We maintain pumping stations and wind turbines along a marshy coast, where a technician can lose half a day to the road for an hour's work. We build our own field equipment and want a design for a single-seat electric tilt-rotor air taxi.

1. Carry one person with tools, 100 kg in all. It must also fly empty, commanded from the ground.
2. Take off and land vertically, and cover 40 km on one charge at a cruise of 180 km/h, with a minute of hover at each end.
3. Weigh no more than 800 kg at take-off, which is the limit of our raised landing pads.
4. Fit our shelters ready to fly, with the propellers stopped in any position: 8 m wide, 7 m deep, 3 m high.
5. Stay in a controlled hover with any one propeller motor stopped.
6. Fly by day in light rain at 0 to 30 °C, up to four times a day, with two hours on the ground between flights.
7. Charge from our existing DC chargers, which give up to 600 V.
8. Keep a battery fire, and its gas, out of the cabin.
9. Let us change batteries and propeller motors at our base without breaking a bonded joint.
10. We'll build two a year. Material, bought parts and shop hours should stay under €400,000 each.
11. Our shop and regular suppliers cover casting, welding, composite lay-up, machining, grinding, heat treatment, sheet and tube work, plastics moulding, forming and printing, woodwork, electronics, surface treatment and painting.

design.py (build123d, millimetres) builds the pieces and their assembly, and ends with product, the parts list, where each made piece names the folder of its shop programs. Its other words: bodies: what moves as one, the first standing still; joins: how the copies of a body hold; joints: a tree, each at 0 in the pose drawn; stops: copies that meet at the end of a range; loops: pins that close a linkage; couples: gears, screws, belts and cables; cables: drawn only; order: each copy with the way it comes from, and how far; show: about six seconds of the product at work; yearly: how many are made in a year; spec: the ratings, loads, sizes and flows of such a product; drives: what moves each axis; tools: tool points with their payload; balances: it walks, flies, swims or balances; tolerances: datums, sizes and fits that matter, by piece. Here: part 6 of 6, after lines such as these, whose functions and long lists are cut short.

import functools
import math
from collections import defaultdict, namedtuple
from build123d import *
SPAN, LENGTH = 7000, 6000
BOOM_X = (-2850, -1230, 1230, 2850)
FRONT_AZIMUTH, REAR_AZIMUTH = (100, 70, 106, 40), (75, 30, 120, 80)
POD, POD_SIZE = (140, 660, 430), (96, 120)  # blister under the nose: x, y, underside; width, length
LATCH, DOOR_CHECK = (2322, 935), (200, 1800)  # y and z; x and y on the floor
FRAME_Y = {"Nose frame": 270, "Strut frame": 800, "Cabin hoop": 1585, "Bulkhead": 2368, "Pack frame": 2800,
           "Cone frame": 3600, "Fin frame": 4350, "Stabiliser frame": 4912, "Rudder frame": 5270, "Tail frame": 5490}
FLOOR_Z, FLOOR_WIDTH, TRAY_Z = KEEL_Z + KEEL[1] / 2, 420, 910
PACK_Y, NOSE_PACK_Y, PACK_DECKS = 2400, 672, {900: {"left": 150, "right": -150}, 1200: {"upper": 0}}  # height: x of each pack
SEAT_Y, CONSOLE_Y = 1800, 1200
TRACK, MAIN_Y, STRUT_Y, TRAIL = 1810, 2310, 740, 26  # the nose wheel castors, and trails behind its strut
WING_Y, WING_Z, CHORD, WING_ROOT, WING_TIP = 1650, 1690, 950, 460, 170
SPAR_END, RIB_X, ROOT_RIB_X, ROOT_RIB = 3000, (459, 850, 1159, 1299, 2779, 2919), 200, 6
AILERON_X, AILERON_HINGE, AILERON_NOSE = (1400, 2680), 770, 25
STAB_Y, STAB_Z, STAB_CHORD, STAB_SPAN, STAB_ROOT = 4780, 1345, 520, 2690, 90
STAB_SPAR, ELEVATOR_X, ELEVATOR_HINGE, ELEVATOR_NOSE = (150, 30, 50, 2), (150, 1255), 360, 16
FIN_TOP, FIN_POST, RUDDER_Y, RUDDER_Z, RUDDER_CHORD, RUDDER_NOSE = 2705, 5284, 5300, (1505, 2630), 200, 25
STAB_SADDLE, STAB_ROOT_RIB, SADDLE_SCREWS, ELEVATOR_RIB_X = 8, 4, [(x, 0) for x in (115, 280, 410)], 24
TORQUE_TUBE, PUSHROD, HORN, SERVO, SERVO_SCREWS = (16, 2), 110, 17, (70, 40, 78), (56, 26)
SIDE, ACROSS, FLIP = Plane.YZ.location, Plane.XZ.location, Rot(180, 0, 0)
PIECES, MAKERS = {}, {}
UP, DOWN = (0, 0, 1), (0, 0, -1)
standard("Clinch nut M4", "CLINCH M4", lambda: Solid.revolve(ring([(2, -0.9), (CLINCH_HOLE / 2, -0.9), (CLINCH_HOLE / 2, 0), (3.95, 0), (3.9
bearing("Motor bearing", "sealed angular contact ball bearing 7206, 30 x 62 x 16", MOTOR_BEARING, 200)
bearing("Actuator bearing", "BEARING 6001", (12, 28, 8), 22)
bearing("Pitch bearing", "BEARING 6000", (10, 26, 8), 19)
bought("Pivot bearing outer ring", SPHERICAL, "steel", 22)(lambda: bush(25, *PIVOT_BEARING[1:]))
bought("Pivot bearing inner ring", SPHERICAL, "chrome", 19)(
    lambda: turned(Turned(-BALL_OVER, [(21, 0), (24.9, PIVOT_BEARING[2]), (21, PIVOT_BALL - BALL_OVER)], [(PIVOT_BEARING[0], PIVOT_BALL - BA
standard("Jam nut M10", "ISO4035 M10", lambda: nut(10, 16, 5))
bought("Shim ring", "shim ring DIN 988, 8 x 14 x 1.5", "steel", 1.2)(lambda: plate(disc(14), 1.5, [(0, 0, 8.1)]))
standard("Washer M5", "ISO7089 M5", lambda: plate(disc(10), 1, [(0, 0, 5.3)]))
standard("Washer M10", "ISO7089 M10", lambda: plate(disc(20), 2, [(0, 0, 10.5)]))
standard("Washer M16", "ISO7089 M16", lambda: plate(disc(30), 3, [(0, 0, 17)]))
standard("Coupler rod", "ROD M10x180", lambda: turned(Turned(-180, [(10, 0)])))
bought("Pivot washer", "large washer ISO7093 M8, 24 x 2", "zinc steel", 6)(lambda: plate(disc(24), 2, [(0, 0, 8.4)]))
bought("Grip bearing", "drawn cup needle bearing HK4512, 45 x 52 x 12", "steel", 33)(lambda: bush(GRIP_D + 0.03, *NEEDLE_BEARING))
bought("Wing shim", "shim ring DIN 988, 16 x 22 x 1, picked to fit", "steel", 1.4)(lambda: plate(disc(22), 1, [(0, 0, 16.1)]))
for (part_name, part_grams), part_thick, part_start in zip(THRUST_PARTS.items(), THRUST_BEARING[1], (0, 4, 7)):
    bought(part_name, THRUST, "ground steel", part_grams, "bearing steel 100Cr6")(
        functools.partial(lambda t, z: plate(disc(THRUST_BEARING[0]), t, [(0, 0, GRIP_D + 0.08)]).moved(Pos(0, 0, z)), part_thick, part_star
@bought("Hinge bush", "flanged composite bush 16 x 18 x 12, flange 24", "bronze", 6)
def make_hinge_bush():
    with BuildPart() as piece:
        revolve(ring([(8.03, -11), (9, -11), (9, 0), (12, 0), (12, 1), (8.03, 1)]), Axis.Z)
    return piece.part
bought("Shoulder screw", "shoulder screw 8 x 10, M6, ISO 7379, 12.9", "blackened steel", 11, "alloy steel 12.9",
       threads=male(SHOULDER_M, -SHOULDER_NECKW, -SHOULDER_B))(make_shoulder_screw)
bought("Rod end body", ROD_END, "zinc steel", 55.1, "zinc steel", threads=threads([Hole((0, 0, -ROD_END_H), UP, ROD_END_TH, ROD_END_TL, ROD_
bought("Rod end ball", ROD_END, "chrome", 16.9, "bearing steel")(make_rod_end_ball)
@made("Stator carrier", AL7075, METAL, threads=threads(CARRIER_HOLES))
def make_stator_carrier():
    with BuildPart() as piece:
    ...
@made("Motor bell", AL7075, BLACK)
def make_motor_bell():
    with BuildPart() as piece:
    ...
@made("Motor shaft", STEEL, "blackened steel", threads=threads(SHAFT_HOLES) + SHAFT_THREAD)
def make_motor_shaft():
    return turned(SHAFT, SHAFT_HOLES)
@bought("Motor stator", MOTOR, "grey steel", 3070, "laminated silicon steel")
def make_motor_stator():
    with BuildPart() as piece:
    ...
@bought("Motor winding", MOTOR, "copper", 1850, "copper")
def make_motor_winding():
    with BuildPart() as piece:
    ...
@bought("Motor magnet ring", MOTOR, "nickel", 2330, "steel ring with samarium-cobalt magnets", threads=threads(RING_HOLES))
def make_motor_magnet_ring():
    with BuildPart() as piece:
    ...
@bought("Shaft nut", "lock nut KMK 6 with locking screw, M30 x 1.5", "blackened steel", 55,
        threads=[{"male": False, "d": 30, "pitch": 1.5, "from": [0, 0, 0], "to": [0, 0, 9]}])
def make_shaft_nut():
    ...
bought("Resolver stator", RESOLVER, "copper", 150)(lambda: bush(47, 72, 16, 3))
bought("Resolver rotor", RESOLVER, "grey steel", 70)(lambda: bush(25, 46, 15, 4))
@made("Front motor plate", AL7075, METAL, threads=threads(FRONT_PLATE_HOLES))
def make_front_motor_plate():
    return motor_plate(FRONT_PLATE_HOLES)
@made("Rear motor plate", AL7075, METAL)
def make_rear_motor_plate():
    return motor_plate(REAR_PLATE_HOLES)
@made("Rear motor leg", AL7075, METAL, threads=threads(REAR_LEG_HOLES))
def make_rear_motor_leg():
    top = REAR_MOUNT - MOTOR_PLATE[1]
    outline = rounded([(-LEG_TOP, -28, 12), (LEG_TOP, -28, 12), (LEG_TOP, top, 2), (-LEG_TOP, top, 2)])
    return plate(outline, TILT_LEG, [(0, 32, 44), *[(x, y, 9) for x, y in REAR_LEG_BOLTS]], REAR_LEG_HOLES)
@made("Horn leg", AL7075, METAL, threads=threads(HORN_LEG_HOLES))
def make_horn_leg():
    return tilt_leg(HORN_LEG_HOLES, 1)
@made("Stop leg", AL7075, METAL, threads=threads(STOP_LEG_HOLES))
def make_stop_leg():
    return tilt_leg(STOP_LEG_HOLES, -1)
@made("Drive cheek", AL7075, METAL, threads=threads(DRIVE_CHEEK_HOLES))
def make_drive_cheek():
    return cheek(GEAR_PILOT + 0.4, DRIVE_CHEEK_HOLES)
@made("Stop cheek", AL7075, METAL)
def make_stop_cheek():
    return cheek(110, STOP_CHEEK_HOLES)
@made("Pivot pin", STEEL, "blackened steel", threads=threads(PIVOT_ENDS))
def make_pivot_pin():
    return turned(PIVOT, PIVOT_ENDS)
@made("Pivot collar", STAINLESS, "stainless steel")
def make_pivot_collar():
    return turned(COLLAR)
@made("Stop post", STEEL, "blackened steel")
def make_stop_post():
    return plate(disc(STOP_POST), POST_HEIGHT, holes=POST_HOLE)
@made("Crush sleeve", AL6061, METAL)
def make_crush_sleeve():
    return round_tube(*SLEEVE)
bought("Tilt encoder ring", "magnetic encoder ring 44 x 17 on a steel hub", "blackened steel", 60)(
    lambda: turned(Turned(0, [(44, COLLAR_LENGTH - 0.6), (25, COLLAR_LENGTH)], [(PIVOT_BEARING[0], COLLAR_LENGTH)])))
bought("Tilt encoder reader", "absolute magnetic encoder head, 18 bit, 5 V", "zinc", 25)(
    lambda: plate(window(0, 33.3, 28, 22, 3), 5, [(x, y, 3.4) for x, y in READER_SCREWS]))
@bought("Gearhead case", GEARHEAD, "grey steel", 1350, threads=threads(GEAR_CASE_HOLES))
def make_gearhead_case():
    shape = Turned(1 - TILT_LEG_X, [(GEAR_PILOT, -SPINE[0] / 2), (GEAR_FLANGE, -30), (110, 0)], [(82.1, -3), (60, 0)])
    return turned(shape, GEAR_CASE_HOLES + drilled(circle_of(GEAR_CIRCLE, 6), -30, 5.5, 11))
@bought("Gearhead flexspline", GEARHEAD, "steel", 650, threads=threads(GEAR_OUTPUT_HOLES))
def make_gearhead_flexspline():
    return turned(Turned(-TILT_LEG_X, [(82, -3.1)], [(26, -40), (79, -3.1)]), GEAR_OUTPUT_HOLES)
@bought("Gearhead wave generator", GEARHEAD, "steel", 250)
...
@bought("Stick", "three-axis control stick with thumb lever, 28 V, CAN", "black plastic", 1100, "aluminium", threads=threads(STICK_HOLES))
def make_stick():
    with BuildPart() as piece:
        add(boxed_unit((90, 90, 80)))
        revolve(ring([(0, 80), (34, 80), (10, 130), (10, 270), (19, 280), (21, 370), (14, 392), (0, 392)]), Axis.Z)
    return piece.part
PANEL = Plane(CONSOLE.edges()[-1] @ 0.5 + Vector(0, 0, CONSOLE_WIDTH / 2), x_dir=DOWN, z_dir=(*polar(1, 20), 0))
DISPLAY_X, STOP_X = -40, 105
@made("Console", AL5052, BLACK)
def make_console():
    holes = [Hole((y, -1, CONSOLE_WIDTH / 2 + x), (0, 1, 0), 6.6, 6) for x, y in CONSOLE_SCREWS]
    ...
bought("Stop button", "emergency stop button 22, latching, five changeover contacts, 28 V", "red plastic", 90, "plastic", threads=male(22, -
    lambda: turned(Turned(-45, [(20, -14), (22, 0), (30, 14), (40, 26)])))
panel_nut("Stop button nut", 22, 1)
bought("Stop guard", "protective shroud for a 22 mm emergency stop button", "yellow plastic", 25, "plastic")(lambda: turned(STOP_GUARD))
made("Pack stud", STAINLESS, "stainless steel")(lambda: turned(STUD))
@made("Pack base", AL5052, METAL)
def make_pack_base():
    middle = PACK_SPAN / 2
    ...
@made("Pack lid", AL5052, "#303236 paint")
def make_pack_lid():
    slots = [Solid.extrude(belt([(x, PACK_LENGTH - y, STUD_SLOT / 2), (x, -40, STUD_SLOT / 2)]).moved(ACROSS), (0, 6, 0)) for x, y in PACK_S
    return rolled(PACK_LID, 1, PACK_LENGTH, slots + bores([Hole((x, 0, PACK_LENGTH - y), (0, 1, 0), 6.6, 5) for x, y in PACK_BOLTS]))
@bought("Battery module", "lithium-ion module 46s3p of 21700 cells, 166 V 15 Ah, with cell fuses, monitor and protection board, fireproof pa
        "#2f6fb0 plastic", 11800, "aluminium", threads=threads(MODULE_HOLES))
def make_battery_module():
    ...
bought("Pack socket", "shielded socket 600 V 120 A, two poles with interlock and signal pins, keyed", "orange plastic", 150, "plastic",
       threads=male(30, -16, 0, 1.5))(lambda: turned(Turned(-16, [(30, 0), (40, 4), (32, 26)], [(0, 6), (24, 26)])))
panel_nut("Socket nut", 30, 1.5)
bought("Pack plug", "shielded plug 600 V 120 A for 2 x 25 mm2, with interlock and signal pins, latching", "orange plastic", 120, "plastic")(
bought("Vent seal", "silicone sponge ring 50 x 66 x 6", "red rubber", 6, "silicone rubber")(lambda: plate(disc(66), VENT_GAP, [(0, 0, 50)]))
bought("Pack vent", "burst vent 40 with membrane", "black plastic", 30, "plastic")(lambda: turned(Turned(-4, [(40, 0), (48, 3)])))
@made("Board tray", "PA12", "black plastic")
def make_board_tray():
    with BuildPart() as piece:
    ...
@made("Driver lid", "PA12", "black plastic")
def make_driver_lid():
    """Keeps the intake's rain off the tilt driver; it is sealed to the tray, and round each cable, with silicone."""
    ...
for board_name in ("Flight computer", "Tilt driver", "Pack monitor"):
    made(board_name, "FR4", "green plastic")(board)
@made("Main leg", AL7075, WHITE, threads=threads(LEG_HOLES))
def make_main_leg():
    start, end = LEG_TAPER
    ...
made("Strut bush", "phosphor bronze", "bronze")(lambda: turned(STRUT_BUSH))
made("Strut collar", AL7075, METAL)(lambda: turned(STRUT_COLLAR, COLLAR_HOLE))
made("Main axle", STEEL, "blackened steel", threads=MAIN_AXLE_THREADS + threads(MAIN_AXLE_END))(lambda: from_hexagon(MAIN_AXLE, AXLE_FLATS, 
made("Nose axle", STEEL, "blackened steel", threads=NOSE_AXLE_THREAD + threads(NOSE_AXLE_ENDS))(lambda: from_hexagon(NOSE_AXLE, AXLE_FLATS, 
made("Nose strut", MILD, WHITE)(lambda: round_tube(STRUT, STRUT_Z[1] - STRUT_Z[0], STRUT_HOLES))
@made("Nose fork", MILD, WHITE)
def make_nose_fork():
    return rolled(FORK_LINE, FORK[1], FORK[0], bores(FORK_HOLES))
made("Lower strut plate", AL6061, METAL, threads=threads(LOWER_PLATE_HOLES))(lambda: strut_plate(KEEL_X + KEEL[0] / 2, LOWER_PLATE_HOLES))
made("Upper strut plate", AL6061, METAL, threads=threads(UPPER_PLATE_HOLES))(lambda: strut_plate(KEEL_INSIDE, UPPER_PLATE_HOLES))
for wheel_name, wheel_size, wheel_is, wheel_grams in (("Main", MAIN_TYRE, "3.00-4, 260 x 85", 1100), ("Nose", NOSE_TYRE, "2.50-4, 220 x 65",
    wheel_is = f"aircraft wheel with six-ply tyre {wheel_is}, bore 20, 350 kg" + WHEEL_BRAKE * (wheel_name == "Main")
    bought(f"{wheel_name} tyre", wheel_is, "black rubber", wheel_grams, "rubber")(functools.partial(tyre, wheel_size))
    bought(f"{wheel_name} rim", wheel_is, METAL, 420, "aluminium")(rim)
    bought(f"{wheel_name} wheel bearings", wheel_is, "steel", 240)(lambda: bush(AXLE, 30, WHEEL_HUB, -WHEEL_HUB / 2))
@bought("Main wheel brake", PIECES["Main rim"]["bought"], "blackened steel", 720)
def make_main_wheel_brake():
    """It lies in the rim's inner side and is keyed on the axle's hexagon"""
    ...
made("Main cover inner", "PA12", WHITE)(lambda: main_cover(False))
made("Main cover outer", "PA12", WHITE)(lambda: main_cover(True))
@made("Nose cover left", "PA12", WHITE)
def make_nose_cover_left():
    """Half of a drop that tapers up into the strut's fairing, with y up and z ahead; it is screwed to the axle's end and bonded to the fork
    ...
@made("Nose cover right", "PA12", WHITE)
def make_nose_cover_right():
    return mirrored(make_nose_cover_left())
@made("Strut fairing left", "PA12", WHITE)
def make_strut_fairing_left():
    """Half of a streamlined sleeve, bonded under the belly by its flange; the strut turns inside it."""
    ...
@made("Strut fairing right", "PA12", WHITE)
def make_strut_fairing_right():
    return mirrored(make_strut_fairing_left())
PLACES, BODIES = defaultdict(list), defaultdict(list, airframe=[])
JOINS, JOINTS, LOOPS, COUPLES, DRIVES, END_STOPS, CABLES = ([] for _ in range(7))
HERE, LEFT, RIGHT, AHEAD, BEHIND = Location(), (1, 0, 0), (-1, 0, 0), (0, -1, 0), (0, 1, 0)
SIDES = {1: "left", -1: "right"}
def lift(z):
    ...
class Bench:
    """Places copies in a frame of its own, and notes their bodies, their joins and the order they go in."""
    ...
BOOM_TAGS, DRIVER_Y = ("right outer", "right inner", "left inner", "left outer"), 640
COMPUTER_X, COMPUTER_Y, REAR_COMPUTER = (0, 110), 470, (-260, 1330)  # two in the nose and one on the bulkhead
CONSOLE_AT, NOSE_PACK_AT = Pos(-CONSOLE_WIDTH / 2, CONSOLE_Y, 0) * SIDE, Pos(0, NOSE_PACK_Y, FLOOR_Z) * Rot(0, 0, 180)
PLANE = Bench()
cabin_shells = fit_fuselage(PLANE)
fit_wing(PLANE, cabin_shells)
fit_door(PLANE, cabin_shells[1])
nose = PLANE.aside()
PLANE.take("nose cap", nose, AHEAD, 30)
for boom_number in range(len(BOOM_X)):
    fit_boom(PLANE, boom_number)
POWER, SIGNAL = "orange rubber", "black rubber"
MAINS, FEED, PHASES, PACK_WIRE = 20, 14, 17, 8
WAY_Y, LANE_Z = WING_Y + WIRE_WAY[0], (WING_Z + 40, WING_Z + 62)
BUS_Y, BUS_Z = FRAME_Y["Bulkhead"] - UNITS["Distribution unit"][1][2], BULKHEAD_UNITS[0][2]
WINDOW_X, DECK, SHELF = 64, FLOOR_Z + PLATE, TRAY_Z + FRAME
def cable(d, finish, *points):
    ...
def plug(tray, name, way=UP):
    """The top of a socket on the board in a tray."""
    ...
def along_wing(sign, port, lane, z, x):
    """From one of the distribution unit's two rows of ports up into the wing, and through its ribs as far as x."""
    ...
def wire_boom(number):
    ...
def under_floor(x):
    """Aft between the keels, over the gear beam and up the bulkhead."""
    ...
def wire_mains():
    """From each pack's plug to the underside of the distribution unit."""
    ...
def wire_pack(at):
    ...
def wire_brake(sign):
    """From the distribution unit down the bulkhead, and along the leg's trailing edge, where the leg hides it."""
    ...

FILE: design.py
def wire_fuselage():
    via, (converter_x, converter_z) = PLANE.via, BULKHEAD_UNITS[2][1:]
    strut, hoop, rear = FRAME_Y["Strut frame"], FRAME_Y["Cabin hoop"], FRAME_Y["Bulkhead"] - 25
    computers = [Bench(Pos(x, COMPUTER_Y, SHELF)) for x in COMPUTER_X]
    (_, battery_x, battery_y), battery = TRAY_UNITS[0], UNITS["Backup battery"][1]

    def to_tray(x):
        """Through the strut frame and the upper strut plate, and up behind the nose pack."""
        z = STRUT_WAYS[0][1]
        return [via((x, strut + 40, z), AHEAD), via((x, strut - 15, z), AHEAD), via((x, STRUT_Y, FLOOR_Z), UP),
                via((1.4 * x, TRAY_Y[1] + 25, SHELF + 10), (0, -0.2, 1))]

    for sign in SIDES:
        for x, finish in ((sign * 155, POWER), (sign * 145, SIGNAL)):
            cable(8, finish, via((x, rear, BUS_Z - 55), DOWN), via((x, rear, converter_z + 50), DOWN))
        cable(8, SIGNAL, via((sign * (converter_x - 55), rear, converter_z - 50), DOWN), via((sign * 45, MAIN_Y - 40, 615), AHEAD),
              via((sign * 10 - 40, hoop, 585), AHEAD), *to_tray(sign * 5 - 70), via((battery_x + sign * 12, battery_y + battery[1] / 2, SHELF + 90), AHEAD))
        x = sign * (AILERON_X[0] + 40)
        cable(5, SIGNAL, *along_wing(sign, 8, 50, LANE_Z[0], x - sign * 130), via((x, WING_Y + 500, WING_Z + 80), (0, 1, 0.4)),
              via((x, WING_Y + 580, WING_Z + 88), BEHIND), via((x, WING_Y + AILERON_HINGE - PUSHROD - 5, WING_Z + HINGE_HEIGHT + SERVO[1] / 2), DOWN))
        (_, place, high), (_, radio_place, radio_high) = TIP_UNITS
        end = [via((sign * x, WING_Y + place, WING_Z + high), (sign, 0, 0)) for x in (PANEL_END - 40, PANEL_END)]
        cable(4, SIGNAL, *along_wing(sign, 9, 32, LANE_Z[0], sign * SPAR_END), *end)
        cable(4, SIGNAL, via((sign * (PANEL_END + 12), WING_Y + place - 35, WING_Z + high), AHEAD), via((sign * (PANEL_END + 12), WING_Y + radio_place + 45, WING_Z + radio_high), AHEAD))
    cable(FEED, POWER, via((CHARGE_SOCKET[0], rear + 41, CHARGE_SOCKET[1]), BEHIND), via((230, rear + 90, BUS_Z - 20), (-1, 0, 1.5)),
          via((12, rear + 50, TAIL_WAY[1] - 4), AHEAD), via((8, rear + 10, TAIL_WAY[1] - 4), AHEAD), via((20, BUS_Y + 8, BUS_Z + 55), DOWN))
    for x, end in ((-10, [via((ELEVATOR_RIB_X - 40, STAB_Y + ELEVATOR_HINGE - PUSHROD, STAB_Z + SERVO[1] / 2), DOWN)]),
                   (-4, [*[via((RUDDER_WAY[0], FRAME_Y["Rudder frame"] + y, RUDDER_WAY[1]), BEHIND) for y in (-50, 10)],
                         via((5, RUDDER_Y + PUSHROD - 30, 1385), BEHIND)])):
        cable(6, SIGNAL, via((x, BUS_Y + 20, BUS_Z + 55), UP), via((x, FRAME_Y["Bulkhead"], TAIL_WAY[1] + 10 + x), BEHIND), via((x, FRAME_Y["Pack frame"], 1560), (0, 1, -0.12)),
              via((x, FRAME_Y["Fin frame"], 1450), BEHIND), via((x, FRAME_Y["Stabiliser frame"], 1440), BEHIND), *end)

    panel, (console_way, stick_way, _) = Bench(lift(DECK) * CONSOLE_AT * PANEL.location), FLOOR_WAYS

    def from_console(x, start):
        return [panel.via(start, DOWN), via((x, console_way[1], DECK + 150), DOWN), via((x, console_way[1], FLOOR_Z - 5), DOWN)]

    def over_tray(x, end):
        return [*to_tray(x), via((x, TRAY_Y[1] - 20, SHELF + 70), AHEAD), via((end[1][0], COMPUTER_Y + 90, SHELF + 70), AHEAD), end]

    cable(5, SIGNAL, *from_console(0, (DISPLAY_X, 0, 0)), *over_tray(70, plug(computers[0], "bus out", DOWN)))
    cable(5, SIGNAL, *from_console(-7, (STOP_X - 4, 0, -43)), *over_tray(62, plug(computers[0], "stop", DOWN)))
    cable(7, SIGNAL, *from_console(7, (STOP_X + 4, 0, -43)), *under_floor(22), via((22, BUS_Y + 10, BUS_Z - 55), UP))
    cable(5, SIGNAL, via((0, STICK_Y - 45, DECK + 30), AHEAD), via((0, stick_way[1], FLOOR_Z), DOWN), via((60, STICK_Y - 200, 600), AHEAD),
          *over_tray(78, plug(computers[1], "bus out", DOWN)))
    for k, computer in enumerate(computers):
        cable(5, SIGNAL, via((battery_x + 25 + 20 * k, battery_y - battery[1] / 2, SHELF + 70 + 15 * k), AHEAD), plug(computer, "supply", DOWN))
    rear_computer = Bench(Pos(0, FRAME_Y["Bulkhead"], 0) * ACROSS * Pos(*REAR_COMPUTER, 0))
    cable(5, SIGNAL, via((-160, BUS_Y + 20, BUS_Z - 20), RIGHT), via((REAR_COMPUTER[0] + 30, BUS_Y + 10, BUS_Z - 90), DOWN), plug(rear_computer, "supply", DOWN))
    nose_frame = FRAME_Y["Nose frame"]
    cable(5, SIGNAL, via((0, PROBE.outside[1][1], PROBE_Z), BEHIND), via((-40, 170, 810), (0, 1, 1.5)), via((-30, nose_frame, 920), (0, 1, 0.5)),
          via((-20, COMPUTER_Y - 70, SHELF + 60), BEHIND), plug(computers[0], "sensors", DOWN))
    x, y, _ = POD_WAY.at
    cable(4, SIGNAL, via((x, y - 22, POD[2] + 14), BEHIND), *[via((x, y, z), UP) for z in (POD[2] + 34, 510)], via((225, y - 40, 610), UP), via((225, y - 90, SHELF), UP),
          via((135, COMPUTER_Y + 80, SHELF + 75), (-1, -1, 0)), plug(computers[1], "sensors", DOWN))
    cable(4, "steel", via((*DOOR_CHECK, DECK), UP), via((*CHECK_EYE, DOOR_RIB_Z["Lower"]), UP, "door"))  # the door's check cord


def wire_up():
    wire_fuselage()
    for sign in SIDES:
        wire_brake(sign)
    for number in range(len(BOOM_X)):
        wire_boom(number)
    wire_mains()
    for at in [*(Pos(x, PACK_Y, z) for x, z in REAR_PACKS), NOSE_PACK_AT]:
        wire_pack(at)


wire_up()


def flight(turns, rear_turns, tilt, pitch, stick):
    move = {"latch": LATCHED, "aileron left": 15 * stick, "aileron right": 15 * stick, "elevator": 20 * stick, "rudder": 20 * stick}
    for number, tag in enumerate(BOOM_TAGS):
        park = (-1) ** number * (REAR_AZIMUTH[number] - 90)
        move |= {f"front propeller {tag}": 360 * turns, f"rear propeller {tag}": 360 * rear_turns + park, f"tilt {tag}": tilt, f"pitch {tag}": pitch}
    return move


SHOW = [{"move": flight(*moment), "seconds": seconds, "steady": True}
        for *moment, seconds in ((2, 2, 0, 6, 0, 1), (6, 5, 90, 24, 0, 2), (7, 5, 90, 24, 1, 0.5), (9, 5, 90, 24, -1, 1), (12, 8, 0, 0, 0, 1.5))]

if __name__ == "__main__":
    assembly = Compound(children=[
        *[at * MAKERS["Gear beam"]() for at in PLACES["Gear beam"]],  # Gear beam
        *[at * MAKERS["Keel"]() for at in PLACES["Keel"]],  # Keel
        *[at * MAKERS["Cabin hoop"]() for at in PLACES["Cabin hoop"]],  # Cabin hoop
        *[at * MAKERS["Strut frame"]() for at in PLACES["Strut frame"]],  # Strut frame
        *[at * MAKERS["Grommet 40x3"]() for at in PLACES["Grommet 40x3"]],  # Grommet 40x3
        *[at * MAKERS["Nose frame"]() for at in PLACES["Nose frame"]],  # Nose frame
        *[at * MAKERS["Keel sleeve"]() for at in PLACES["Keel sleeve"]],  # Keel sleeve
        *[at * MAKERS["Short keel sleeve"]() for at in PLACES["Short keel sleeve"]],  # Short keel sleeve
        *[at * MAKERS["Screw M8x65"]() for at in PLACES["Screw M8x65"]],  # Screw M8x65
        *[at * MAKERS["Roof beam"]() for at in PLACES["Roof beam"]],  # Roof beam
        *[at * MAKERS["Bulkhead"]() for at in PLACES["Bulkhead"]],  # Bulkhead
        *[at * MAKERS["Grommet 40x2"]() for at in PLACES["Grommet 40x2"]],  # Grommet 40x2
        *[at * MAKERS["Distribution unit"]() for at in PLACES["Distribution unit"]],  # Distribution unit
        *[at * MAKERS["Converter"]() for at in PLACES["Converter"]],  # Converter
        *[at * MAKERS["Screw M5x12"]() for at in PLACES["Screw M5x12"]],  # Screw M5x12
        *[at * MAKERS["Pack socket"]() for at in PLACES["Pack socket"]],  # Pack socket
        *[at * MAKERS["Socket nut"]() for at in PLACES["Socket nut"]],  # Socket nut
        *[at * MAKERS["Clinch nut M4"]() for at in PLACES["Clinch nut M4"]],  # Clinch nut M4
        *[at * MAKERS["Lower firewall"]() for at in PLACES["Lower firewall"]],  # Lower firewall
        *[at * MAKERS["Screw M4x8"]() for at in PLACES["Screw M4x8"]],  # Screw M4x8
        *[at * MAKERS["Upper firewall"]() for at in PLACES["Upper firewall"]],  # Upper firewall
        *[at * MAKERS["Board tray"]() for at in PLACES["Board tray"]],  # Board tray
        *[at * MAKERS["Flight computer"]() for at in PLACES["Flight computer"]],  # Flight computer
        *[at * MAKERS["Tapping screw 2.9x9.5"]() for at in PLACES["Tapping screw 2.9x9.5"]],  # Tapping screw 2.9x9.5
        *[at * MAKERS["Cabin post"]() for at in PLACES["Cabin post"]],  # Cabin post
        *[at * MAKERS["Screw M6x30"]() for at in PLACES["Screw M6x30"]],  # Screw M6x30
        *[at * MAKERS["Screw M5x25"]() for at in PLACES["Screw M5x25"]],  # Screw M5x25
        *[at * MAKERS["Pack rail"]() for at in PLACES["Pack rail"]],  # Pack rail
        *[at * MAKERS["Rivet nut M6"]() for at in PLACES["Rivet nut M6"]],  # Rivet nut M6
        *[at * MAKERS["Pack base"]() for at in PLACES["Pack base"]],  # Pack base
        *[at * MAKERS["Contactor"]() for at in PLACES["Contactor"]],  # Contactor
        *[at * MAKERS["Pack fuse"]() for at in PLACES["Pack fuse"]],  # Pack fuse
        *[at * MAKERS["Precharge relay"]() for at in PLACES["Precharge relay"]],  # Precharge relay
        *[at * MAKERS["Pack monitor"]() for at in PLACES["Pack monitor"]],  # Pack monitor
        *[at * MAKERS["Pack vent"]() for at in PLACES["Pack vent"]],  # Pack vent
        *[at * MAKERS["Vent seal"]() for at in PLACES["Vent seal"]],  # Vent seal
        *[at * MAKERS["Battery module"]() for at in PLACES["Battery module"]],  # Battery module
        *[at * MAKERS["Screw M6x12"]() for at in PLACES["Screw M6x12"]],  # Screw M6x12
        *[at * MAKERS["Pack lid"]() for at in PLACES["Pack lid"]],  # Pack lid
        *[at * MAKERS["Screw M6x20"]() for at in PLACES["Screw M6x20"]],  # Screw M6x20
        *[at * MAKERS["Pack stud"]() for at in PLACES["Pack stud"]],  # Pack stud
        *[at * MAKERS["Screw M6x25"]() for at in PLACES["Screw M6x25"]],  # Screw M6x25
        *[at * MAKERS["Pack plug"]() for at in PLACES["Pack plug"]],  # Pack plug
        *[at * MAKERS["Pack frame"]() for at in PLACES["Pack frame"]],  # Pack frame
        *[at * MAKERS["Lower strut plate"]() for at in PLACES["Lower strut plate"]],  # Lower strut plate
        *[at * MAKERS["Strut bush"]() for at in PLACES["Strut bush"]],  # Strut bush
        *[at * MAKERS["Screw M8x70"]() for at in PLACES["Screw M8x70"]],  # Screw M8x70
        *[at * MAKERS["Nose strut"]() for at in PLACES["Nose strut"]],  # Nose strut
        *[at * MAKERS["Nose fork"]() for at in PLACES["Nose fork"]],  # Nose fork
        *[at * MAKERS["Strut collar"]() for at in PLACES["Strut collar"]],  # Strut collar
        *[at * MAKERS["Dowel 10x80"]() for at in PLACES["Dowel 10x80"]],  # Dowel 10x80
        *[at * MAKERS["Nose wheel bearings"]() for at in PLACES["Nose wheel bearings"]],  # Nose wheel bearings
        *[at * MAKERS["Nose rim"]() for at in PLACES["Nose rim"]],  # Nose rim
        *[at * MAKERS["Nose tyre"]() for at in PLACES["Nose tyre"]],  # Nose tyre
        *[at * MAKERS["Nose axle"]() for at in PLACES["Nose axle"]],  # Nose axle
        *[at * MAKERS["Washer M16"]() for at in PLACES["Washer M16"]],  # Washer M16
        *[at * MAKERS["Lock nut M16"]() for at in PLACES["Lock nut M16"]],  # Lock nut M16
        *[at * MAKERS["Nose cover left"]() for at in PLACES["Nose cover left"]],  # Nose cover left
        *[at * MAKERS["Countersunk screw M6x16"]() for at in PLACES["Countersunk screw M6x16"]],  # Countersunk screw M6x16
        *[at * MAKERS["Nose cover right"]() for at in PLACES["Nose cover right"]],  # Nose cover right
        *[at * MAKERS["Upper strut plate"]() for at in PLACES["Upper strut plate"]],  # Upper strut plate
        *[at * MAKERS["Screw M8x45"]() for at in PLACES["Screw M8x45"]],  # Screw M8x45
        *[at * MAKERS["Tray rail"]() for at in PLACES["Tray rail"]],  # Tray rail
        *[at * MAKERS["Rivet nut M4"]() for at in PLACES["Rivet nut M4"]],  # Rivet nut M4
        *[at * MAKERS["Avionics tray"]() for at in PLACES["Avionics tray"]],  # Avionics tray
        *[at * MAKERS["Backup battery"]() for at in PLACES["Backup battery"]],  # Backup battery
        *[at * MAKERS["Screw M4x16"]() for at in PLACES["Screw M4x16"]],  # Screw M4x16
        *[at * MAKERS["Nose firewall"]() for at in PLACES["Nose firewall"]],  # Nose firewall
        *[at * MAKERS["Grommet 40x0.6"]() for at in PLACES["Grommet 40x0.6"]],  # Grommet 40x0.6
        *[at * MAKERS["Nose deck"]() for at in PLACES["Nose deck"]],  # Nose deck
        *[at * MAKERS["Deck seal left"]() for at in PLACES["Deck seal left"]],  # Deck seal left
        *[at * MAKERS["Deck seal right"]() for at in PLACES["Deck seal right"]],  # Deck seal right
        *[at * MAKERS["Front floor"]() for at in PLACES["Front floor"]],  # Front floor
        *[at * MAKERS["Grommet 30x3"]() for at in PLACES["Grommet 30x3"]],  # Grommet 30x3
        *[at * MAKERS["Grommet 12x3"]() for at in PLACES["Grommet 12x3"]],  # Grommet 12x3
        *[at * MAKERS["Stick"]() for at in PLACES["Stick"]],  # Stick
        *[at * MAKERS["Console"]() for at in PLACES["Console"]],  # Console
        *[at * MAKERS["Screw M6x16"]() for at in PLACES["Screw M6x16"]],  # Screw M6x16
        *[at * MAKERS["Lock nut M6"]() for at in PLACES["Lock nut M6"]],  # Lock nut M6
        *[at * MAKERS["Display"]() for at in PLACES["Display"]],  # Display
        *[at * MAKERS["Stop guard"]() for at in PLACES["Stop guard"]],  # Stop guard
        *[at * MAKERS["Stop button"]() for at in PLACES["Stop button"]],  # Stop button
        *[at * MAKERS["Stop button nut"]() for at in PLACES["Stop button nut"]],  # Stop button nut
        *[at * MAKERS["Rear floor"]() for at in PLACES["Rear floor"]],  # Rear floor
        *[at * MAKERS["Tool locker"]() for at in PLACES["Tool locker"]],  # Tool locker
        *[at * MAKERS["Seat"]() for at in PLACES["Seat"]],  # Seat
        *[at * MAKERS["Roof web left"]() for at in PLACES["Roof web left"]],  # Roof web left
        *[at * MAKERS["Roof web right"]() for at in PLACES["Roof web right"]],  # Roof web right
        *[at * MAKERS["Washer M5"]() for at in PLACES["Washer M5"]],  # Washer M5
        *[at * MAKERS["Screw M5x8"]() for at in PLACES["Screw M5x8"]],  # Screw M5x8
        *[at * MAKERS["Door sill"]() for at in PLACES["Door sill"]],  # Door sill
        *[at * MAKERS["Vent hose left"]() for at in PLACES["Vent hose left"]],  # Vent hose left
        *[at * MAKERS["Vent hose right"]() for at in PLACES["Vent hose right"]],  # Vent hose right
        *[at * MAKERS["Vent hose upper"]() for at in PLACES["Vent hose upper"]],  # Vent hose upper
        *[at * MAKERS["Vent hose nose"]() for at in PLACES["Vent hose nose"]],  # Vent hose nose
        *[at * MAKERS["Nose crown strap"]() for at in PLACES["Nose crown strap"]],  # Nose crown strap
        *[at * MAKERS["Nose keel strap"]() for at in PLACES["Nose keel strap"]],  # Nose keel strap
        *[at * MAKERS["Cabin keel strap"]() for at in PLACES["Cabin keel strap"]],  # Cabin keel strap
        *[at * MAKERS["Tail crown strap"]() for at in PLACES["Tail crown strap"]],  # Tail crown strap
        *[at * MAKERS["Tail keel strap"]() for at in PLACES["Tail keel strap"]],  # Tail keel strap
        *[at * MAKERS["Splice strap left"]() for at in PLACES["Splice strap left"]],  # Splice strap left
        *[at * MAKERS["Splice strap right"]() for at in PLACES["Splice strap right"]],  # Splice strap right
        *[at * MAKERS["Cone frame"]() for at in PLACES["Cone frame"]],  # Cone frame
        *[at * MAKERS["Fin frame"]() for at in PLACES["Fin frame"]],  # Fin frame
        *[at * MAKERS["Stabiliser frame"]() for at in PLACES["Stabiliser frame"]],  # Stabiliser frame
        *[at * MAKERS["Stabiliser saddle"]() for at in PLACES["Stabiliser saddle"]],  # Stabiliser saddle
        *[at * MAKERS["Cabin shell right"]() for at in PLACES["Cabin shell right"]],  # Cabin shell right
        *[at * MAKERS["Window bed right"]() for at in PLACES["Window bed right"]],  # Window bed right
        *[at * MAKERS["Side window right"]() for at in PLACES["Side window right"]],  # Side window right
        *[at * MAKERS["Tail cone right"]() for at in PLACES["Tail cone right"]],  # Tail cone right
        *[at * MAKERS["Rudder frame"]() for at in PLACES["Rudder frame"]],  # Rudder frame
        *[at * MAKERS["Grommet 20x4"]() for at in PLACES["Grommet 20x4"]],  # Grommet 20x4
        *[at * MAKERS["Tail frame"]() for at in PLACES["Tail frame"]],  # Tail frame
        *[at * MAKERS["Elevator hatch frame"]() for at in PLACES["Elevator hatch frame"]],  # Elevator hatch frame
        *[at * MAKERS["Rudder hatch frame"]() for at in PLACES["Rudder hatch frame"]],  # Rudder hatch frame
        *[at * MAKERS["Stabiliser spar"]() for at in PLACES["Stabiliser spar"]],  # Stabiliser spar
        *[at * MAKERS["Elevator servo rib"]() for at in PLACES["Elevator servo rib"]],  # Elevator servo rib
        *[at * MAKERS["Hinge bush"]() for at in PLACES["Hinge bush"]],  # Hinge bush
        *[at * MAKERS["Elevator tube"]() for at in PLACES["Elevator tube"]],  # Elevator tube
        *[at * MAKERS["Servo case"]() for at in PLACES["Servo case"]],  # Servo case

        *[at * MAKERS["Servo shaft"]() for at in PLACES["Servo shaft"]],  # Servo shaft
        *[at * MAKERS["Screw M4x12"]() for at in PLACES["Screw M4x12"]],  # Screw M4x12
        *[at * MAKERS["Horn"]() for at in PLACES["Horn"]],  # Horn
        *[at * MAKERS["Dowel 5x24"]() for at in PLACES["Dowel 5x24"]],  # Dowel 5x24
        *[at * MAKERS["Shim ring"]() for at in PLACES["Shim ring"]],  # Shim ring
        *[at * MAKERS["Pushrod"]() for at in PLACES["Pushrod"]],  # Pushrod
        *[at * MAKERS["Shoulder screw"]() for at in PLACES["Shoulder screw"]],  # Shoulder screw
        *[at * MAKERS["Fin spar"]() for at in PLACES["Fin spar"]],  # Fin spar
        *[at * MAKERS["Fin sleeve"]() for at in PLACES["Fin sleeve"]],  # Fin sleeve
        *[at * MAKERS["Screw M8x60"]() for at in PLACES["Screw M8x60"]],  # Screw M8x60
        *[at * MAKERS["Lock nut M8"]() for at in PLACES["Lock nut M8"]],  # Lock nut M8
        *[at * MAKERS["Rudder deck"]() for at in PLACES["Rudder deck"]],  # Rudder deck
        *[at * MAKERS["Rudder servo plate"]() for at in PLACES["Rudder servo plate"]],  # Rudder servo plate
        *[at * MAKERS["Screw M4x10"]() for at in PLACES["Screw M4x10"]],  # Screw M4x10
        *[at * MAKERS["Rudder tube"]() for at in PLACES["Rudder tube"]],  # Rudder tube
        *[at * MAKERS["Windscreen"]() for at in PLACES["Windscreen"]],  # Windscreen
        *[at * MAKERS["Windscreen bed"]() for at in PLACES["Windscreen bed"]],  # Windscreen bed
        *[at * MAKERS["Door striker"]() for at in PLACES["Door striker"]],  # Door striker
        *[at * MAKERS["Cabin shell left"]() for at in PLACES["Cabin shell left"]],  # Cabin shell left
        *[at * MAKERS["Door seal"]() for at in PLACES["Door seal"]],  # Door seal
        *[at * MAKERS["Tail cone left"]() for at in PLACES["Tail cone left"]],  # Tail cone left
        *[at * MAKERS["Sensor blister"]() for at in PLACES["Sensor blister"]],  # Sensor blister
        *[at * MAKERS["Height sensor"]() for at in PLACES["Height sensor"]],  # Height sensor
        *[at * MAKERS["Countersunk screw M5x12"]() for at in PLACES["Countersunk screw M5x12"]],  # Countersunk screw M5x12
        *[at * MAKERS["Elevator hatch"]() for at in PLACES["Elevator hatch"]],  # Elevator hatch
        *[at * MAKERS["Tapping screw 4.2x13"]() for at in PLACES["Tapping screw 4.2x13"]],  # Tapping screw 4.2x13
        *[at * MAKERS["Rudder hatch"]() for at in PLACES["Rudder hatch"]],  # Rudder hatch
        *[at * MAKERS["Canopy arch"]() for at in PLACES["Canopy arch"]],  # Canopy arch
        *[at * MAKERS["Tail cap"]() for at in PLACES["Tail cap"]],  # Tail cap
        *[at * MAKERS["Stabiliser root rib"]() for at in PLACES["Stabiliser root rib"]],  # Stabiliser root rib
        *[at * MAKERS["Stabiliser hinge rib"]() for at in PLACES["Stabiliser hinge rib"]],  # Stabiliser hinge rib
        *[at * MAKERS["Short stabiliser rib"]() for at in PLACES["Short stabiliser rib"]],  # Short stabiliser rib
        *[at * MAKERS["Stabiliser skin B"]() for at in PLACES["Stabiliser skin B"]],  # Stabiliser skin B
        *[at * MAKERS["Stabiliser nose strip"]() for at in PLACES["Stabiliser nose strip"]],  # Stabiliser nose strip
        *[at * MAKERS["Stabiliser spar channel"]() for at in PLACES["Stabiliser spar channel"]],  # Stabiliser spar channel
        *[at * MAKERS["Stabiliser cove channel"]() for at in PLACES["Stabiliser cove channel"]],  # Stabiliser cove channel
        *[at * MAKERS["Stabiliser skin A"]() for at in PLACES["Stabiliser skin A"]],  # Stabiliser skin A
        *[at * MAKERS["Elevator skin"]() for at in PLACES["Elevator skin"]],  # Elevator skin
        *[at * MAKERS["Elevator trailing edge"]() for at in PLACES["Elevator trailing edge"]],  # Elevator trailing edge
        *[at * MAKERS["Elevator rib"]() for at in PLACES["Elevator rib"]],  # Elevator rib
        *[at * MAKERS["Stabiliser tip front"]() for at in PLACES["Stabiliser tip front"]],  # Stabiliser tip front
        *[at * MAKERS["Stabiliser tip rear"]() for at in PLACES["Stabiliser tip rear"]],  # Stabiliser tip rear
        *[at * MAKERS["Gear fairing left"]() for at in PLACES["Gear fairing left"]],  # Gear fairing left
        *[at * MAKERS["Main leg"]() for at in PLACES["Main leg"]],  # Main leg
        *[at * MAKERS["Main axle"]() for at in PLACES["Main axle"]],  # Main axle
        *[at * MAKERS["Main cover inner"]() for at in PLACES["Main cover inner"]],  # Main cover inner
        *[at * MAKERS["Main wheel bearings"]() for at in PLACES["Main wheel bearings"]],  # Main wheel bearings
        *[at * MAKERS["Main wheel brake"]() for at in PLACES["Main wheel brake"]],  # Main wheel brake
        *[at * MAKERS["Main rim"]() for at in PLACES["Main rim"]],  # Main rim
        *[at * MAKERS["Main tyre"]() for at in PLACES["Main tyre"]],  # Main tyre
        *[at * MAKERS["Main cover outer"]() for at in PLACES["Main cover outer"]],  # Main cover outer
        *[at * MAKERS["Countersunk screw M6x30"]() for at in PLACES["Countersunk screw M6x30"]],  # Countersunk screw M6x30
        *[at * MAKERS["Screw M12x70"]() for at in PLACES["Screw M12x70"]],  # Screw M12x70
        *[at * MAKERS["Strut fairing left"]() for at in PLACES["Strut fairing left"]],  # Strut fairing left
        *[at * MAKERS["Gear fairing right"]() for at in PLACES["Gear fairing right"]],  # Gear fairing right
        *[at * MAKERS["Strut fairing right"]() for at in PLACES["Strut fairing right"]],  # Strut fairing right
        *[at * MAKERS["Lower fin rib"]() for at in PLACES["Lower fin rib"]],  # Lower fin rib
        *[at * MAKERS["Second fin rib"]() for at in PLACES["Second fin rib"]],  # Second fin rib
        *[at * MAKERS["Middle fin rib"]() for at in PLACES["Middle fin rib"]],  # Middle fin rib
        *[at * MAKERS["Upper fin rib"]() for at in PLACES["Upper fin rib"]],  # Upper fin rib
        *[at * MAKERS["Fin spar channel"]() for at in PLACES["Fin spar channel"]],  # Fin spar channel
        *[at * MAKERS["Rudder skin"]() for at in PLACES["Rudder skin"]],  # Rudder skin
        *[at * MAKERS["Rudder trailing edge"]() for at in PLACES["Rudder trailing edge"]],  # Rudder trailing edge
        *[at * MAKERS["Rudder rib"]() for at in PLACES["Rudder rib"]],  # Rudder rib
        *[at * MAKERS["Top fin rib"]() for at in PLACES["Top fin rib"]],  # Top fin rib
        *[at * MAKERS["Fin skin right"]() for at in PLACES["Fin skin right"]],  # Fin skin right
        *[at * MAKERS["Fin nose strip"]() for at in PLACES["Fin nose strip"]],  # Fin nose strip
        *[at * MAKERS["Fin skin left"]() for at in PLACES["Fin skin left"]],  # Fin skin left
        *[at * MAKERS["Fin tip front"]() for at in PLACES["Fin tip front"]],  # Fin tip front
        *[at * MAKERS["Fin tip rear"]() for at in PLACES["Fin tip rear"]],  # Fin tip rear
        *[at * MAKERS["Root rib"]() for at in PLACES["Root rib"]],  # Root rib
        *[at * MAKERS["Main spar"]() for at in PLACES["Main spar"]],  # Main spar
        *[at * MAKERS["Rear spar"]() for at in PLACES["Rear spar"]],  # Rear spar
        *[at * MAKERS["Main spar insert"]() for at in PLACES["Main spar insert"]],  # Main spar insert
        *[at * MAKERS["Rear spar insert"]() for at in PLACES["Rear spar insert"]],  # Rear spar insert
        *[at * MAKERS["Wing rib"]() for at in PLACES["Wing rib"]],  # Wing rib
        *[at * MAKERS["Short wing rib"]() for at in PLACES["Short wing rib"]],  # Short wing rib
        *[at * MAKERS["Aileron tube"]() for at in PLACES["Aileron tube"]],  # Aileron tube
        *[at * MAKERS["Aileron skin"]() for at in PLACES["Aileron skin"]],  # Aileron skin
        *[at * MAKERS["Aileron trailing edge"]() for at in PLACES["Aileron trailing edge"]],  # Aileron trailing edge
        *[at * MAKERS["Aileron rib"]() for at in PLACES["Aileron rib"]],  # Aileron rib
        *[at * MAKERS["Aileron hinge rib"]() for at in PLACES["Aileron hinge rib"]],  # Aileron hinge rib
        *[at * MAKERS["Lower skin centre"]() for at in PLACES["Lower skin centre"]],  # Lower skin centre
        *[at * MAKERS["Lower skin left"]() for at in PLACES["Lower skin left"]],  # Lower skin left
        *[at * MAKERS["Lower skin right"]() for at in PLACES["Lower skin right"]],  # Lower skin right
        *[at * MAKERS["Hatch strip"]() for at in PLACES["Hatch strip"]],  # Hatch strip
        *[at * MAKERS["Servo hatch"]() for at in PLACES["Servo hatch"]],  # Servo hatch
        *[at * MAKERS["Button screw M4x6"]() for at in PLACES["Button screw M4x6"]],  # Button screw M4x6
        *[at * MAKERS["Nose strip"]() for at in PLACES["Nose strip"]],  # Nose strip
        *[at * MAKERS["Inner trailing web"]() for at in PLACES["Inner trailing web"]],  # Inner trailing web
        *[at * MAKERS["Cove web"]() for at in PLACES["Cove web"]],  # Cove web
        *[at * MAKERS["Outer trailing web"]() for at in PLACES["Outer trailing web"]],  # Outer trailing web
        *[at * MAKERS["Main spar cap 245"]() for at in PLACES["Main spar cap 245"]],  # Main spar cap 245
        *[at * MAKERS["Main spar cap 300"]() for at in PLACES["Main spar cap 300"]],  # Main spar cap 300
        *[at * MAKERS["Main spar cap 380"]() for at in PLACES["Main spar cap 380"]],  # Main spar cap 380
        *[at * MAKERS["Main spar cap 560"]() for at in PLACES["Main spar cap 560"]],  # Main spar cap 560
        *[at * MAKERS["Rear spar cap 245"]() for at in PLACES["Rear spar cap 245"]],  # Rear spar cap 245
        *[at * MAKERS["Rear spar cap 300"]() for at in PLACES["Rear spar cap 300"]],  # Rear spar cap 300
        *[at * MAKERS["Rear spar cap 380"]() for at in PLACES["Rear spar cap 380"]],  # Rear spar cap 380
        *[at * MAKERS["Rear spar cap 560"]() for at in PLACES["Rear spar cap 560"]],  # Rear spar cap 560
        *[at * MAKERS["Upper skin centre"]() for at in PLACES["Upper skin centre"]],  # Upper skin centre
        *[at * MAKERS["Upper skin left"]() for at in PLACES["Upper skin left"]],  # Upper skin left
        *[at * MAKERS["Upper skin right"]() for at in PLACES["Upper skin right"]],  # Upper skin right
        *[at * MAKERS["Tip rib"]() for at in PLACES["Tip rib"]],  # Tip rib
        *[at * MAKERS["Satellite receiver"]() for at in PLACES["Satellite receiver"]],  # Satellite receiver
        *[at * MAKERS["Radio"]() for at in PLACES["Radio"]],  # Radio
        *[at * MAKERS["Wing tip front left"]() for at in PLACES["Wing tip front left"]],  # Wing tip front left
        *[at * MAKERS["Wing tip middle left"]() for at in PLACES["Wing tip middle left"]],  # Wing tip middle left
        *[at * MAKERS["Wing tip rear left"]() for at in PLACES["Wing tip rear left"]],  # Wing tip rear left
        *[at * MAKERS["Wing tip front right"]() for at in PLACES["Wing tip front right"]],  # Wing tip front right
        *[at * MAKERS["Wing tip middle right"]() for at in PLACES["Wing tip middle right"]],  # Wing tip middle right
        *[at * MAKERS["Wing tip rear right"]() for at in PLACES["Wing tip rear right"]],  # Wing tip rear right
        *[at * MAKERS["Wing shim"]() for at in PLACES["Wing shim"]],  # Wing shim
        *[at * MAKERS["Wing pin"]() for at in PLACES["Wing pin"]],  # Wing pin
        *[at * MAKERS["Washer M12"]() for at in PLACES["Washer M12"]],  # Washer M12
        *[at * MAKERS["Lock nut M12"]() for at in PLACES["Lock nut M12"]],  # Lock nut M12
        *[at * MAKERS["Roof fillet"]() for at in PLACES["Roof fillet"]],  # Roof fillet
        *[at * MAKERS["Root fillet front left"]() for at in PLACES["Root fillet front left"]],  # Root fillet front left

        *[at * MAKERS["Root fillet middle left"]() for at in PLACES["Root fillet middle left"]],  # Root fillet middle left
        *[at * MAKERS["Root fillet rear left"]() for at in PLACES["Root fillet rear left"]],  # Root fillet rear left
        *[at * MAKERS["Root fillet front right"]() for at in PLACES["Root fillet front right"]],  # Root fillet front right
        *[at * MAKERS["Root fillet middle right"]() for at in PLACES["Root fillet middle right"]],  # Root fillet middle right
        *[at * MAKERS["Root fillet rear right"]() for at in PLACES["Root fillet rear right"]],  # Root fillet rear right
        *[at * MAKERS["Door"]() for at in PLACES["Door"]],  # Door
        *[at * MAKERS["Window bed left"]() for at in PLACES["Window bed left"]],  # Window bed left
        *[at * MAKERS["Side window left"]() for at in PLACES["Side window left"]],  # Side window left
        *[at * MAKERS["Front door post"]() for at in PLACES["Front door post"]],  # Front door post
        *[at * MAKERS["Rear door post"]() for at in PLACES["Rear door post"]],  # Rear door post
        *[at * MAKERS["Lower door rib"]() for at in PLACES["Lower door rib"]],  # Lower door rib
        *[at * MAKERS["Upper door rib"]() for at in PLACES["Upper door rib"]],  # Upper door rib
        *[at * MAKERS["Top door rib"]() for at in PLACES["Top door rib"]],  # Top door rib
        *[at * MAKERS["Latch pad"]() for at in PLACES["Latch pad"]],  # Latch pad
        *[at * MAKERS["Door hinge leaf"]() for at in PLACES["Door hinge leaf"]],  # Door hinge leaf
        *[at * MAKERS["Latch body"]() for at in PLACES["Latch body"]],  # Latch body
        *[at * MAKERS["Latch handle"]() for at in PLACES["Latch handle"]],  # Latch handle
        *[at * MAKERS["Latch nut"]() for at in PLACES["Latch nut"]],  # Latch nut
        *[at * MAKERS["Latch cam"]() for at in PLACES["Latch cam"]],  # Latch cam
        *[at * MAKERS["Latch washer"]() for at in PLACES["Latch washer"]],  # Latch washer
        *[at * MAKERS["Fixed hinge leaf"]() for at in PLACES["Fixed hinge leaf"]],  # Fixed hinge leaf
        *[at * MAKERS["Dowel 8x40"]() for at in PLACES["Dowel 8x40"]],  # Dowel 8x40
        *[at * MAKERS["Nose cap"]() for at in PLACES["Nose cap"]],  # Nose cap
        *[at * MAKERS["Air data probe"]() for at in PLACES["Air data probe"]],  # Air data probe
        *[at * MAKERS["Boom spine"]() for at in PLACES["Boom spine"]],  # Boom spine
        *[at * MAKERS["Boom former 4"]() for at in PLACES["Boom former 4"]],  # Boom former 4
        *[at * MAKERS["Boom former 3"]() for at in PLACES["Boom former 3"]],  # Boom former 3
        *[at * MAKERS["Boom former 2"]() for at in PLACES["Boom former 2"]],  # Boom former 2
        *[at * MAKERS["Boom former 1"]() for at in PLACES["Boom former 1"]],  # Boom former 1
        *[at * MAKERS["Shell block 1"]() for at in PLACES["Shell block 1"]],  # Shell block 1
        *[at * MAKERS["Shell block 2"]() for at in PLACES["Shell block 2"]],  # Shell block 2
        *[at * MAKERS["Shell block 3"]() for at in PLACES["Shell block 3"]],  # Shell block 3
        *[at * MAKERS["Shell block 4"]() for at in PLACES["Shell block 4"]],  # Shell block 4
        *[at * MAKERS["Crush sleeve"]() for at in PLACES["Crush sleeve"]],  # Crush sleeve
        *[at * MAKERS["Saddle post"]() for at in PLACES["Saddle post"]],  # Saddle post
        *[at * MAKERS["Inverter"]() for at in PLACES["Inverter"]],  # Inverter
        *[at * MAKERS["Tilt driver"]() for at in PLACES["Tilt driver"]],  # Tilt driver
        *[at * MAKERS["Driver lid"]() for at in PLACES["Driver lid"]],  # Driver lid
        *[at * MAKERS["Drive cheek"]() for at in PLACES["Drive cheek"]],  # Drive cheek
        *[at * MAKERS["Actuator housing"]() for at in PLACES["Actuator housing"]],  # Actuator housing
        *[at * MAKERS["Actuator bearing outer ring"]() for at in PLACES["Actuator bearing outer ring"]],  # Actuator bearing outer ring
        *[at * MAKERS["Actuator bearing inner ring"]() for at in PLACES["Actuator bearing inner ring"]],  # Actuator bearing inner ring
        *[at * MAKERS["Actuator shaft"]() for at in PLACES["Actuator shaft"]],  # Actuator shaft
        *[at * MAKERS["Tilt motor stator"]() for at in PLACES["Tilt motor stator"]],  # Tilt motor stator
        *[at * MAKERS["Tilt motor rotor"]() for at in PLACES["Tilt motor rotor"]],  # Tilt motor rotor
        *[at * MAKERS["Gearhead case"]() for at in PLACES["Gearhead case"]],  # Gearhead case
        *[at * MAKERS["Gearhead flexspline"]() for at in PLACES["Gearhead flexspline"]],  # Gearhead flexspline
        *[at * MAKERS["Gearhead wave generator"]() for at in PLACES["Gearhead wave generator"]],  # Gearhead wave generator
        *[at * MAKERS["Screw M5x16"]() for at in PLACES["Screw M5x16"]],  # Screw M5x16
        *[at * MAKERS["Tilt brake body"]() for at in PLACES["Tilt brake body"]],  # Tilt brake body
        *[at * MAKERS["Tilt brake disc"]() for at in PLACES["Tilt brake disc"]],  # Tilt brake disc
        *[at * MAKERS["Screw M4x40"]() for at in PLACES["Screw M4x40"]],  # Screw M4x40
        *[at * MAKERS["Screw M5x20"]() for at in PLACES["Screw M5x20"]],  # Screw M5x20
        *[at * MAKERS["Tilt crank"]() for at in PLACES["Tilt crank"]],  # Tilt crank
        *[at * MAKERS["Countersunk screw M8x25"]() for at in PLACES["Countersunk screw M8x25"]],  # Countersunk screw M8x25
        *[at * MAKERS["Pivot pin"]() for at in PLACES["Pivot pin"]],  # Pivot pin
        *[at * MAKERS["Stop cheek"]() for at in PLACES["Stop cheek"]],  # Stop cheek
        *[at * MAKERS["Stop post"]() for at in PLACES["Stop post"]],  # Stop post
        *[at * MAKERS["Screw M10x45"]() for at in PLACES["Screw M10x45"]],  # Screw M10x45
        *[at * MAKERS["Lock nut M10"]() for at in PLACES["Lock nut M10"]],  # Lock nut M10
        *[at * MAKERS["Screw M8x110"]() for at in PLACES["Screw M8x110"]],  # Screw M8x110
        *[at * MAKERS["Pivot collar"]() for at in PLACES["Pivot collar"]],  # Pivot collar
        *[at * MAKERS["Tilt encoder ring"]() for at in PLACES["Tilt encoder ring"]],  # Tilt encoder ring
        *[at * MAKERS["Horn leg"]() for at in PLACES["Horn leg"]],  # Horn leg
        *[at * MAKERS["Pivot bearing outer ring"]() for at in PLACES["Pivot bearing outer ring"]],  # Pivot bearing outer ring
        *[at * MAKERS["Pivot bearing inner ring"]() for at in PLACES["Pivot bearing inner ring"]],  # Pivot bearing inner ring
        *[at * MAKERS["Pivot washer"]() for at in PLACES["Pivot washer"]],  # Pivot washer
        *[at * MAKERS["Screw M8x16"]() for at in PLACES["Screw M8x16"]],  # Screw M8x16
        *[at * MAKERS["Stop leg"]() for at in PLACES["Stop leg"]],  # Stop leg
        *[at * MAKERS["Tilt encoder reader"]() for at in PLACES["Tilt encoder reader"]],  # Tilt encoder reader
        *[at * MAKERS["Screw M3x12"]() for at in PLACES["Screw M3x12"]],  # Screw M3x12
        *[at * MAKERS["Front motor plate"]() for at in PLACES["Front motor plate"]],  # Front motor plate
        *[at * MAKERS["Countersunk screw M6x25"]() for at in PLACES["Countersunk screw M6x25"]],  # Countersunk screw M6x25
        *[at * MAKERS["Dowel 5x16"]() for at in PLACES["Dowel 5x16"]],  # Dowel 5x16
        *[at * MAKERS["Stator carrier"]() for at in PLACES["Stator carrier"]],  # Stator carrier
        *[at * MAKERS["Motor bearing outer ring"]() for at in PLACES["Motor bearing outer ring"]],  # Motor bearing outer ring
        *[at * MAKERS["Motor bearing inner ring"]() for at in PLACES["Motor bearing inner ring"]],  # Motor bearing inner ring
        *[at * MAKERS["Motor shaft"]() for at in PLACES["Motor shaft"]],  # Motor shaft
        *[at * MAKERS["Shaft nut"]() for at in PLACES["Shaft nut"]],  # Shaft nut
        *[at * MAKERS["Resolver stator"]() for at in PLACES["Resolver stator"]],  # Resolver stator
        *[at * MAKERS["Resolver rotor"]() for at in PLACES["Resolver rotor"]],  # Resolver rotor
        *[at * MAKERS["Motor stator"]() for at in PLACES["Motor stator"]],  # Motor stator
        *[at * MAKERS["Motor winding"]() for at in PLACES["Motor winding"]],  # Motor winding
        *[at * MAKERS["Motor magnet ring"]() for at in PLACES["Motor magnet ring"]],  # Motor magnet ring
        *[at * MAKERS["Motor bell"]() for at in PLACES["Motor bell"]],  # Motor bell
        *[at * MAKERS["Countersunk screw M4x8"]() for at in PLACES["Countersunk screw M4x8"]],  # Countersunk screw M4x8
        *[at * MAKERS["Screw M8x25"]() for at in PLACES["Screw M8x25"]],  # Screw M8x25
        *[at * MAKERS["Pitch servo case"]() for at in PLACES["Pitch servo case"]],  # Pitch servo case
        *[at * MAKERS["Pitch servo ram"]() for at in PLACES["Pitch servo ram"]],  # Pitch servo ram
        *[at * MAKERS["Hub spacer"]() for at in PLACES["Hub spacer"]],  # Hub spacer
        *[at * MAKERS["Spinner bulkhead"]() for at in PLACES["Spinner bulkhead"]],  # Spinner bulkhead
        *[at * MAKERS["Hub"]() for at in PLACES["Hub"]],  # Hub
        *[at * MAKERS["Grip bearing"]() for at in PLACES["Grip bearing"]],  # Grip bearing
        *[at * MAKERS["Thrust bearing shaft washer"]() for at in PLACES["Thrust bearing shaft washer"]],  # Thrust bearing shaft washer
        *[at * MAKERS["Thrust bearing needles"]() for at in PLACES["Thrust bearing needles"]],  # Thrust bearing needles
        *[at * MAKERS["Thrust bearing housing washer"]() for at in PLACES["Thrust bearing housing washer"]],  # Thrust bearing housing washer
        *[at * MAKERS["Blade grip"]() for at in PLACES["Blade grip"]],  # Blade grip
        *[at * MAKERS["Blade anticlockwise"]() for at in PLACES["Blade anticlockwise"]],  # Blade anticlockwise
        *[at * MAKERS["Wood screw 8x70"]() for at in PLACES["Wood screw 8x70"]],  # Wood screw 8x70
        *[at * MAKERS["Pitch arm"]() for at in PLACES["Pitch arm"]],  # Pitch arm
        *[at * MAKERS["Crosshead"]() for at in PLACES["Crosshead"]],  # Crosshead
        *[at * MAKERS["Pitch bearing outer ring"]() for at in PLACES["Pitch bearing outer ring"]],  # Pitch bearing outer ring
        *[at * MAKERS["Pitch bearing inner ring"]() for at in PLACES["Pitch bearing inner ring"]],  # Pitch bearing inner ring
        *[at * MAKERS["Pitch rod"]() for at in PLACES["Pitch rod"]],  # Pitch rod
        *[at * MAKERS["Pitch pin"]() for at in PLACES["Pitch pin"]],  # Pitch pin
        *[at * MAKERS["Spinner"]() for at in PLACES["Spinner"]],  # Spinner
        *[at * MAKERS["Tapping screw 4.2x16"]() for at in PLACES["Tapping screw 4.2x16"]],  # Tapping screw 4.2x16
        *[at * MAKERS["Coupler rod"]() for at in PLACES["Coupler rod"]],  # Coupler rod
        *[at * MAKERS["Jam nut M10"]() for at in PLACES["Jam nut M10"]],  # Jam nut M10
        *[at * MAKERS["Rod end body"]() for at in PLACES["Rod end body"]],  # Rod end body
        *[at * MAKERS["Rod end ball"]() for at in PLACES["Rod end ball"]],  # Rod end ball
        *[at * MAKERS["Washer M10"]() for at in PLACES["Washer M10"]],  # Washer M10
        *[at * MAKERS["Screw M10x30"]() for at in PLACES["Screw M10x30"]],  # Screw M10x30
        *[at * MAKERS["Chin visor"]() for at in PLACES["Chin visor"]],  # Chin visor
        *[at * MAKERS["Rear motor plate"]() for at in PLACES["Rear motor plate"]],  # Rear motor plate
        *[at * MAKERS["Rear motor leg"]() for at in PLACES["Rear motor leg"]],  # Rear motor leg
        *[at * MAKERS["Lift propeller clockwise"]() for at in PLACES["Lift propeller clockwise"]],  # Lift propeller clockwise

        *[at * MAKERS["Crush plate"]() for at in PLACES["Crush plate"]],  # Crush plate
        *[at * MAKERS["Screw M8x120"]() for at in PLACES["Screw M8x120"]],  # Screw M8x120
        *[at * MAKERS["Screw M10x180"]() for at in PLACES["Screw M10x180"]],  # Screw M10x180
        *[at * MAKERS["Boom shell left"]() for at in PLACES["Boom shell left"]],  # Boom shell left
        *[at * MAKERS["Inlet ramp left"]() for at in PLACES["Inlet ramp left"]],  # Inlet ramp left
        *[at * MAKERS["Slit duct left"]() for at in PLACES["Slit duct left"]],  # Slit duct left
        *[at * MAKERS["Intake duct left"]() for at in PLACES["Intake duct left"]],  # Intake duct left
        *[at * MAKERS["Boom shell right"]() for at in PLACES["Boom shell right"]],  # Boom shell right
        *[at * MAKERS["Inlet ramp right"]() for at in PLACES["Inlet ramp right"]],  # Inlet ramp right
        *[at * MAKERS["Slit duct right"]() for at in PLACES["Slit duct right"]],  # Slit duct right
        *[at * MAKERS["Intake duct right"]() for at in PLACES["Intake duct right"]],  # Intake duct right
        *[at * MAKERS["Boom keel strap"]() for at in PLACES["Boom keel strap"]],  # Boom keel strap
        *[at * MAKERS["Boom crown strap"]() for at in PLACES["Boom crown strap"]],  # Boom crown strap
        *[at * MAKERS["Tapping screw 2.9x6.5"]() for at in PLACES["Tapping screw 2.9x6.5"]],  # Tapping screw 2.9x6.5
        *[at * MAKERS["Boom nose"]() for at in PLACES["Boom nose"]],  # Boom nose
        *[at * MAKERS["Button screw M4x10"]() for at in PLACES["Button screw M4x10"]],  # Button screw M4x10
        *[at * MAKERS["Boom end"]() for at in PLACES["Boom end"]],  # Boom end
        *[at * MAKERS["Boom strip"]() for at in PLACES["Boom strip"]],  # Boom strip
        *[at * MAKERS["Cowl left"]() for at in PLACES["Cowl left"]],  # Cowl left
        *[at * MAKERS["Cowl right"]() for at in PLACES["Cowl right"]],  # Cowl right
        *[at * MAKERS["Blade clockwise"]() for at in PLACES["Blade clockwise"]],  # Blade clockwise
        *[at * MAKERS["Lift propeller anticlockwise"]() for at in PLACES["Lift propeller anticlockwise"]],  # Lift propeller anticlockwise
    ])

product = {
    "name": "Tilt-rotor air taxi",
    "yearly": 2,
    "pieces": PIECES,
    "bodies": dict(BODIES),
    "joins": JOINS,
    "joints": JOINTS,
    "stops": END_STOPS,
    "loops": LOOPS,
    "couples": COUPLES,
    "drives": DRIVES,
    "tools": [{"on": "Seat-1", "at": [0, SEAT_Y, DECK + 130], "payload_kg": 100}],
    "balances": True,
    # 500 V from each of four packs, 74 A in hover and 120 A for half a minute: modules, fuse with Hall-effect sensor, a contactor
    #   in each pole, socket, 20 mm cable, distribution unit. The monitor closes the first contactor and the precharge relay, and
    #   the second contactor once the inverters are charged. Each pack has its own channel, and fused ties join the four, so a lost
    #   pack stops no motor. Eight fused outputs of 75 A reach the inverters by 14 mm cables through the wing. Each inverter drives
    #   its motor by a 17 mm three-core cable (110 A peak) and reads its resolver by a 4 mm cable. The charge socket on the
    #   bulkhead is switched by the distribution unit. Neither pole is earthed: the shields bond every case to the airframe.
    #   The cells warm by some 25 degrees in a flight and cool on the ground.
    # 28 V, 53 A from each of two converters, with the backup battery across it; the 28 V cables also carry the two CAN buses.
    #   8 mm to each tilt driver (10 A), which drives the tilt motor (5 mm, 6.6 A peak) and its brake (4 mm, 0.8 A), and feeds
    #   the pitch servo (5 mm, 2 A). A boom's two inverters and their fans (1.4 A) are linked by 5 mm and have two feeds: with bus A
    #   past the tilt driver (5 mm), and with bus B straight from the distribution unit (6 mm). 5 and 6 mm to the four surface
    #   servos (4 A each). 4 mm to the receiver, compass and radio in each wing tip (0.6 A), the left on bus A and the right on B.
    #   5 mm to each flight computer (1 A), from the battery in the nose and from the distribution unit on the bulkhead; all three
    #   are on both buses. Two switched 28 V outputs of the distribution unit release the wheel brakes (4 mm, 0.8 A each).
    #   The nose computers pass 28 V on to display, stick, air data probe (5 mm) and height sensor (4 mm).
    # 5 V, 0.2 A from each tilt driver to its encoder and to the motor's Hall sensors (3 mm each), and from each monitor to its sensor.
    # The shrouded stop button has a changeover contact for each pack (7 mm, then through the pack's socket) and one for the
    #   computers. A monitor opens its own contactors when both sides of its contact have changed over; a broken or shorted wire
    #   is only reported. Aloft, while the computers report flight, the button must stay down for two seconds.
    "cables": CABLES,
    # Each motor's two dowel holes are reamed through plate and carrier at one setting
    "tolerances": {"together": [["Stator carrier", "Front motor plate"], ["Stator carrier", "Rear motor plate"]]},
    "order": PLANE.steps,
    "show": SHOW,
    # 662 kg at take-off less 100 kg of payload
    "spec": {"size": [SPAN, LENGTH, FIN_TOP], "grams": 562000},
}
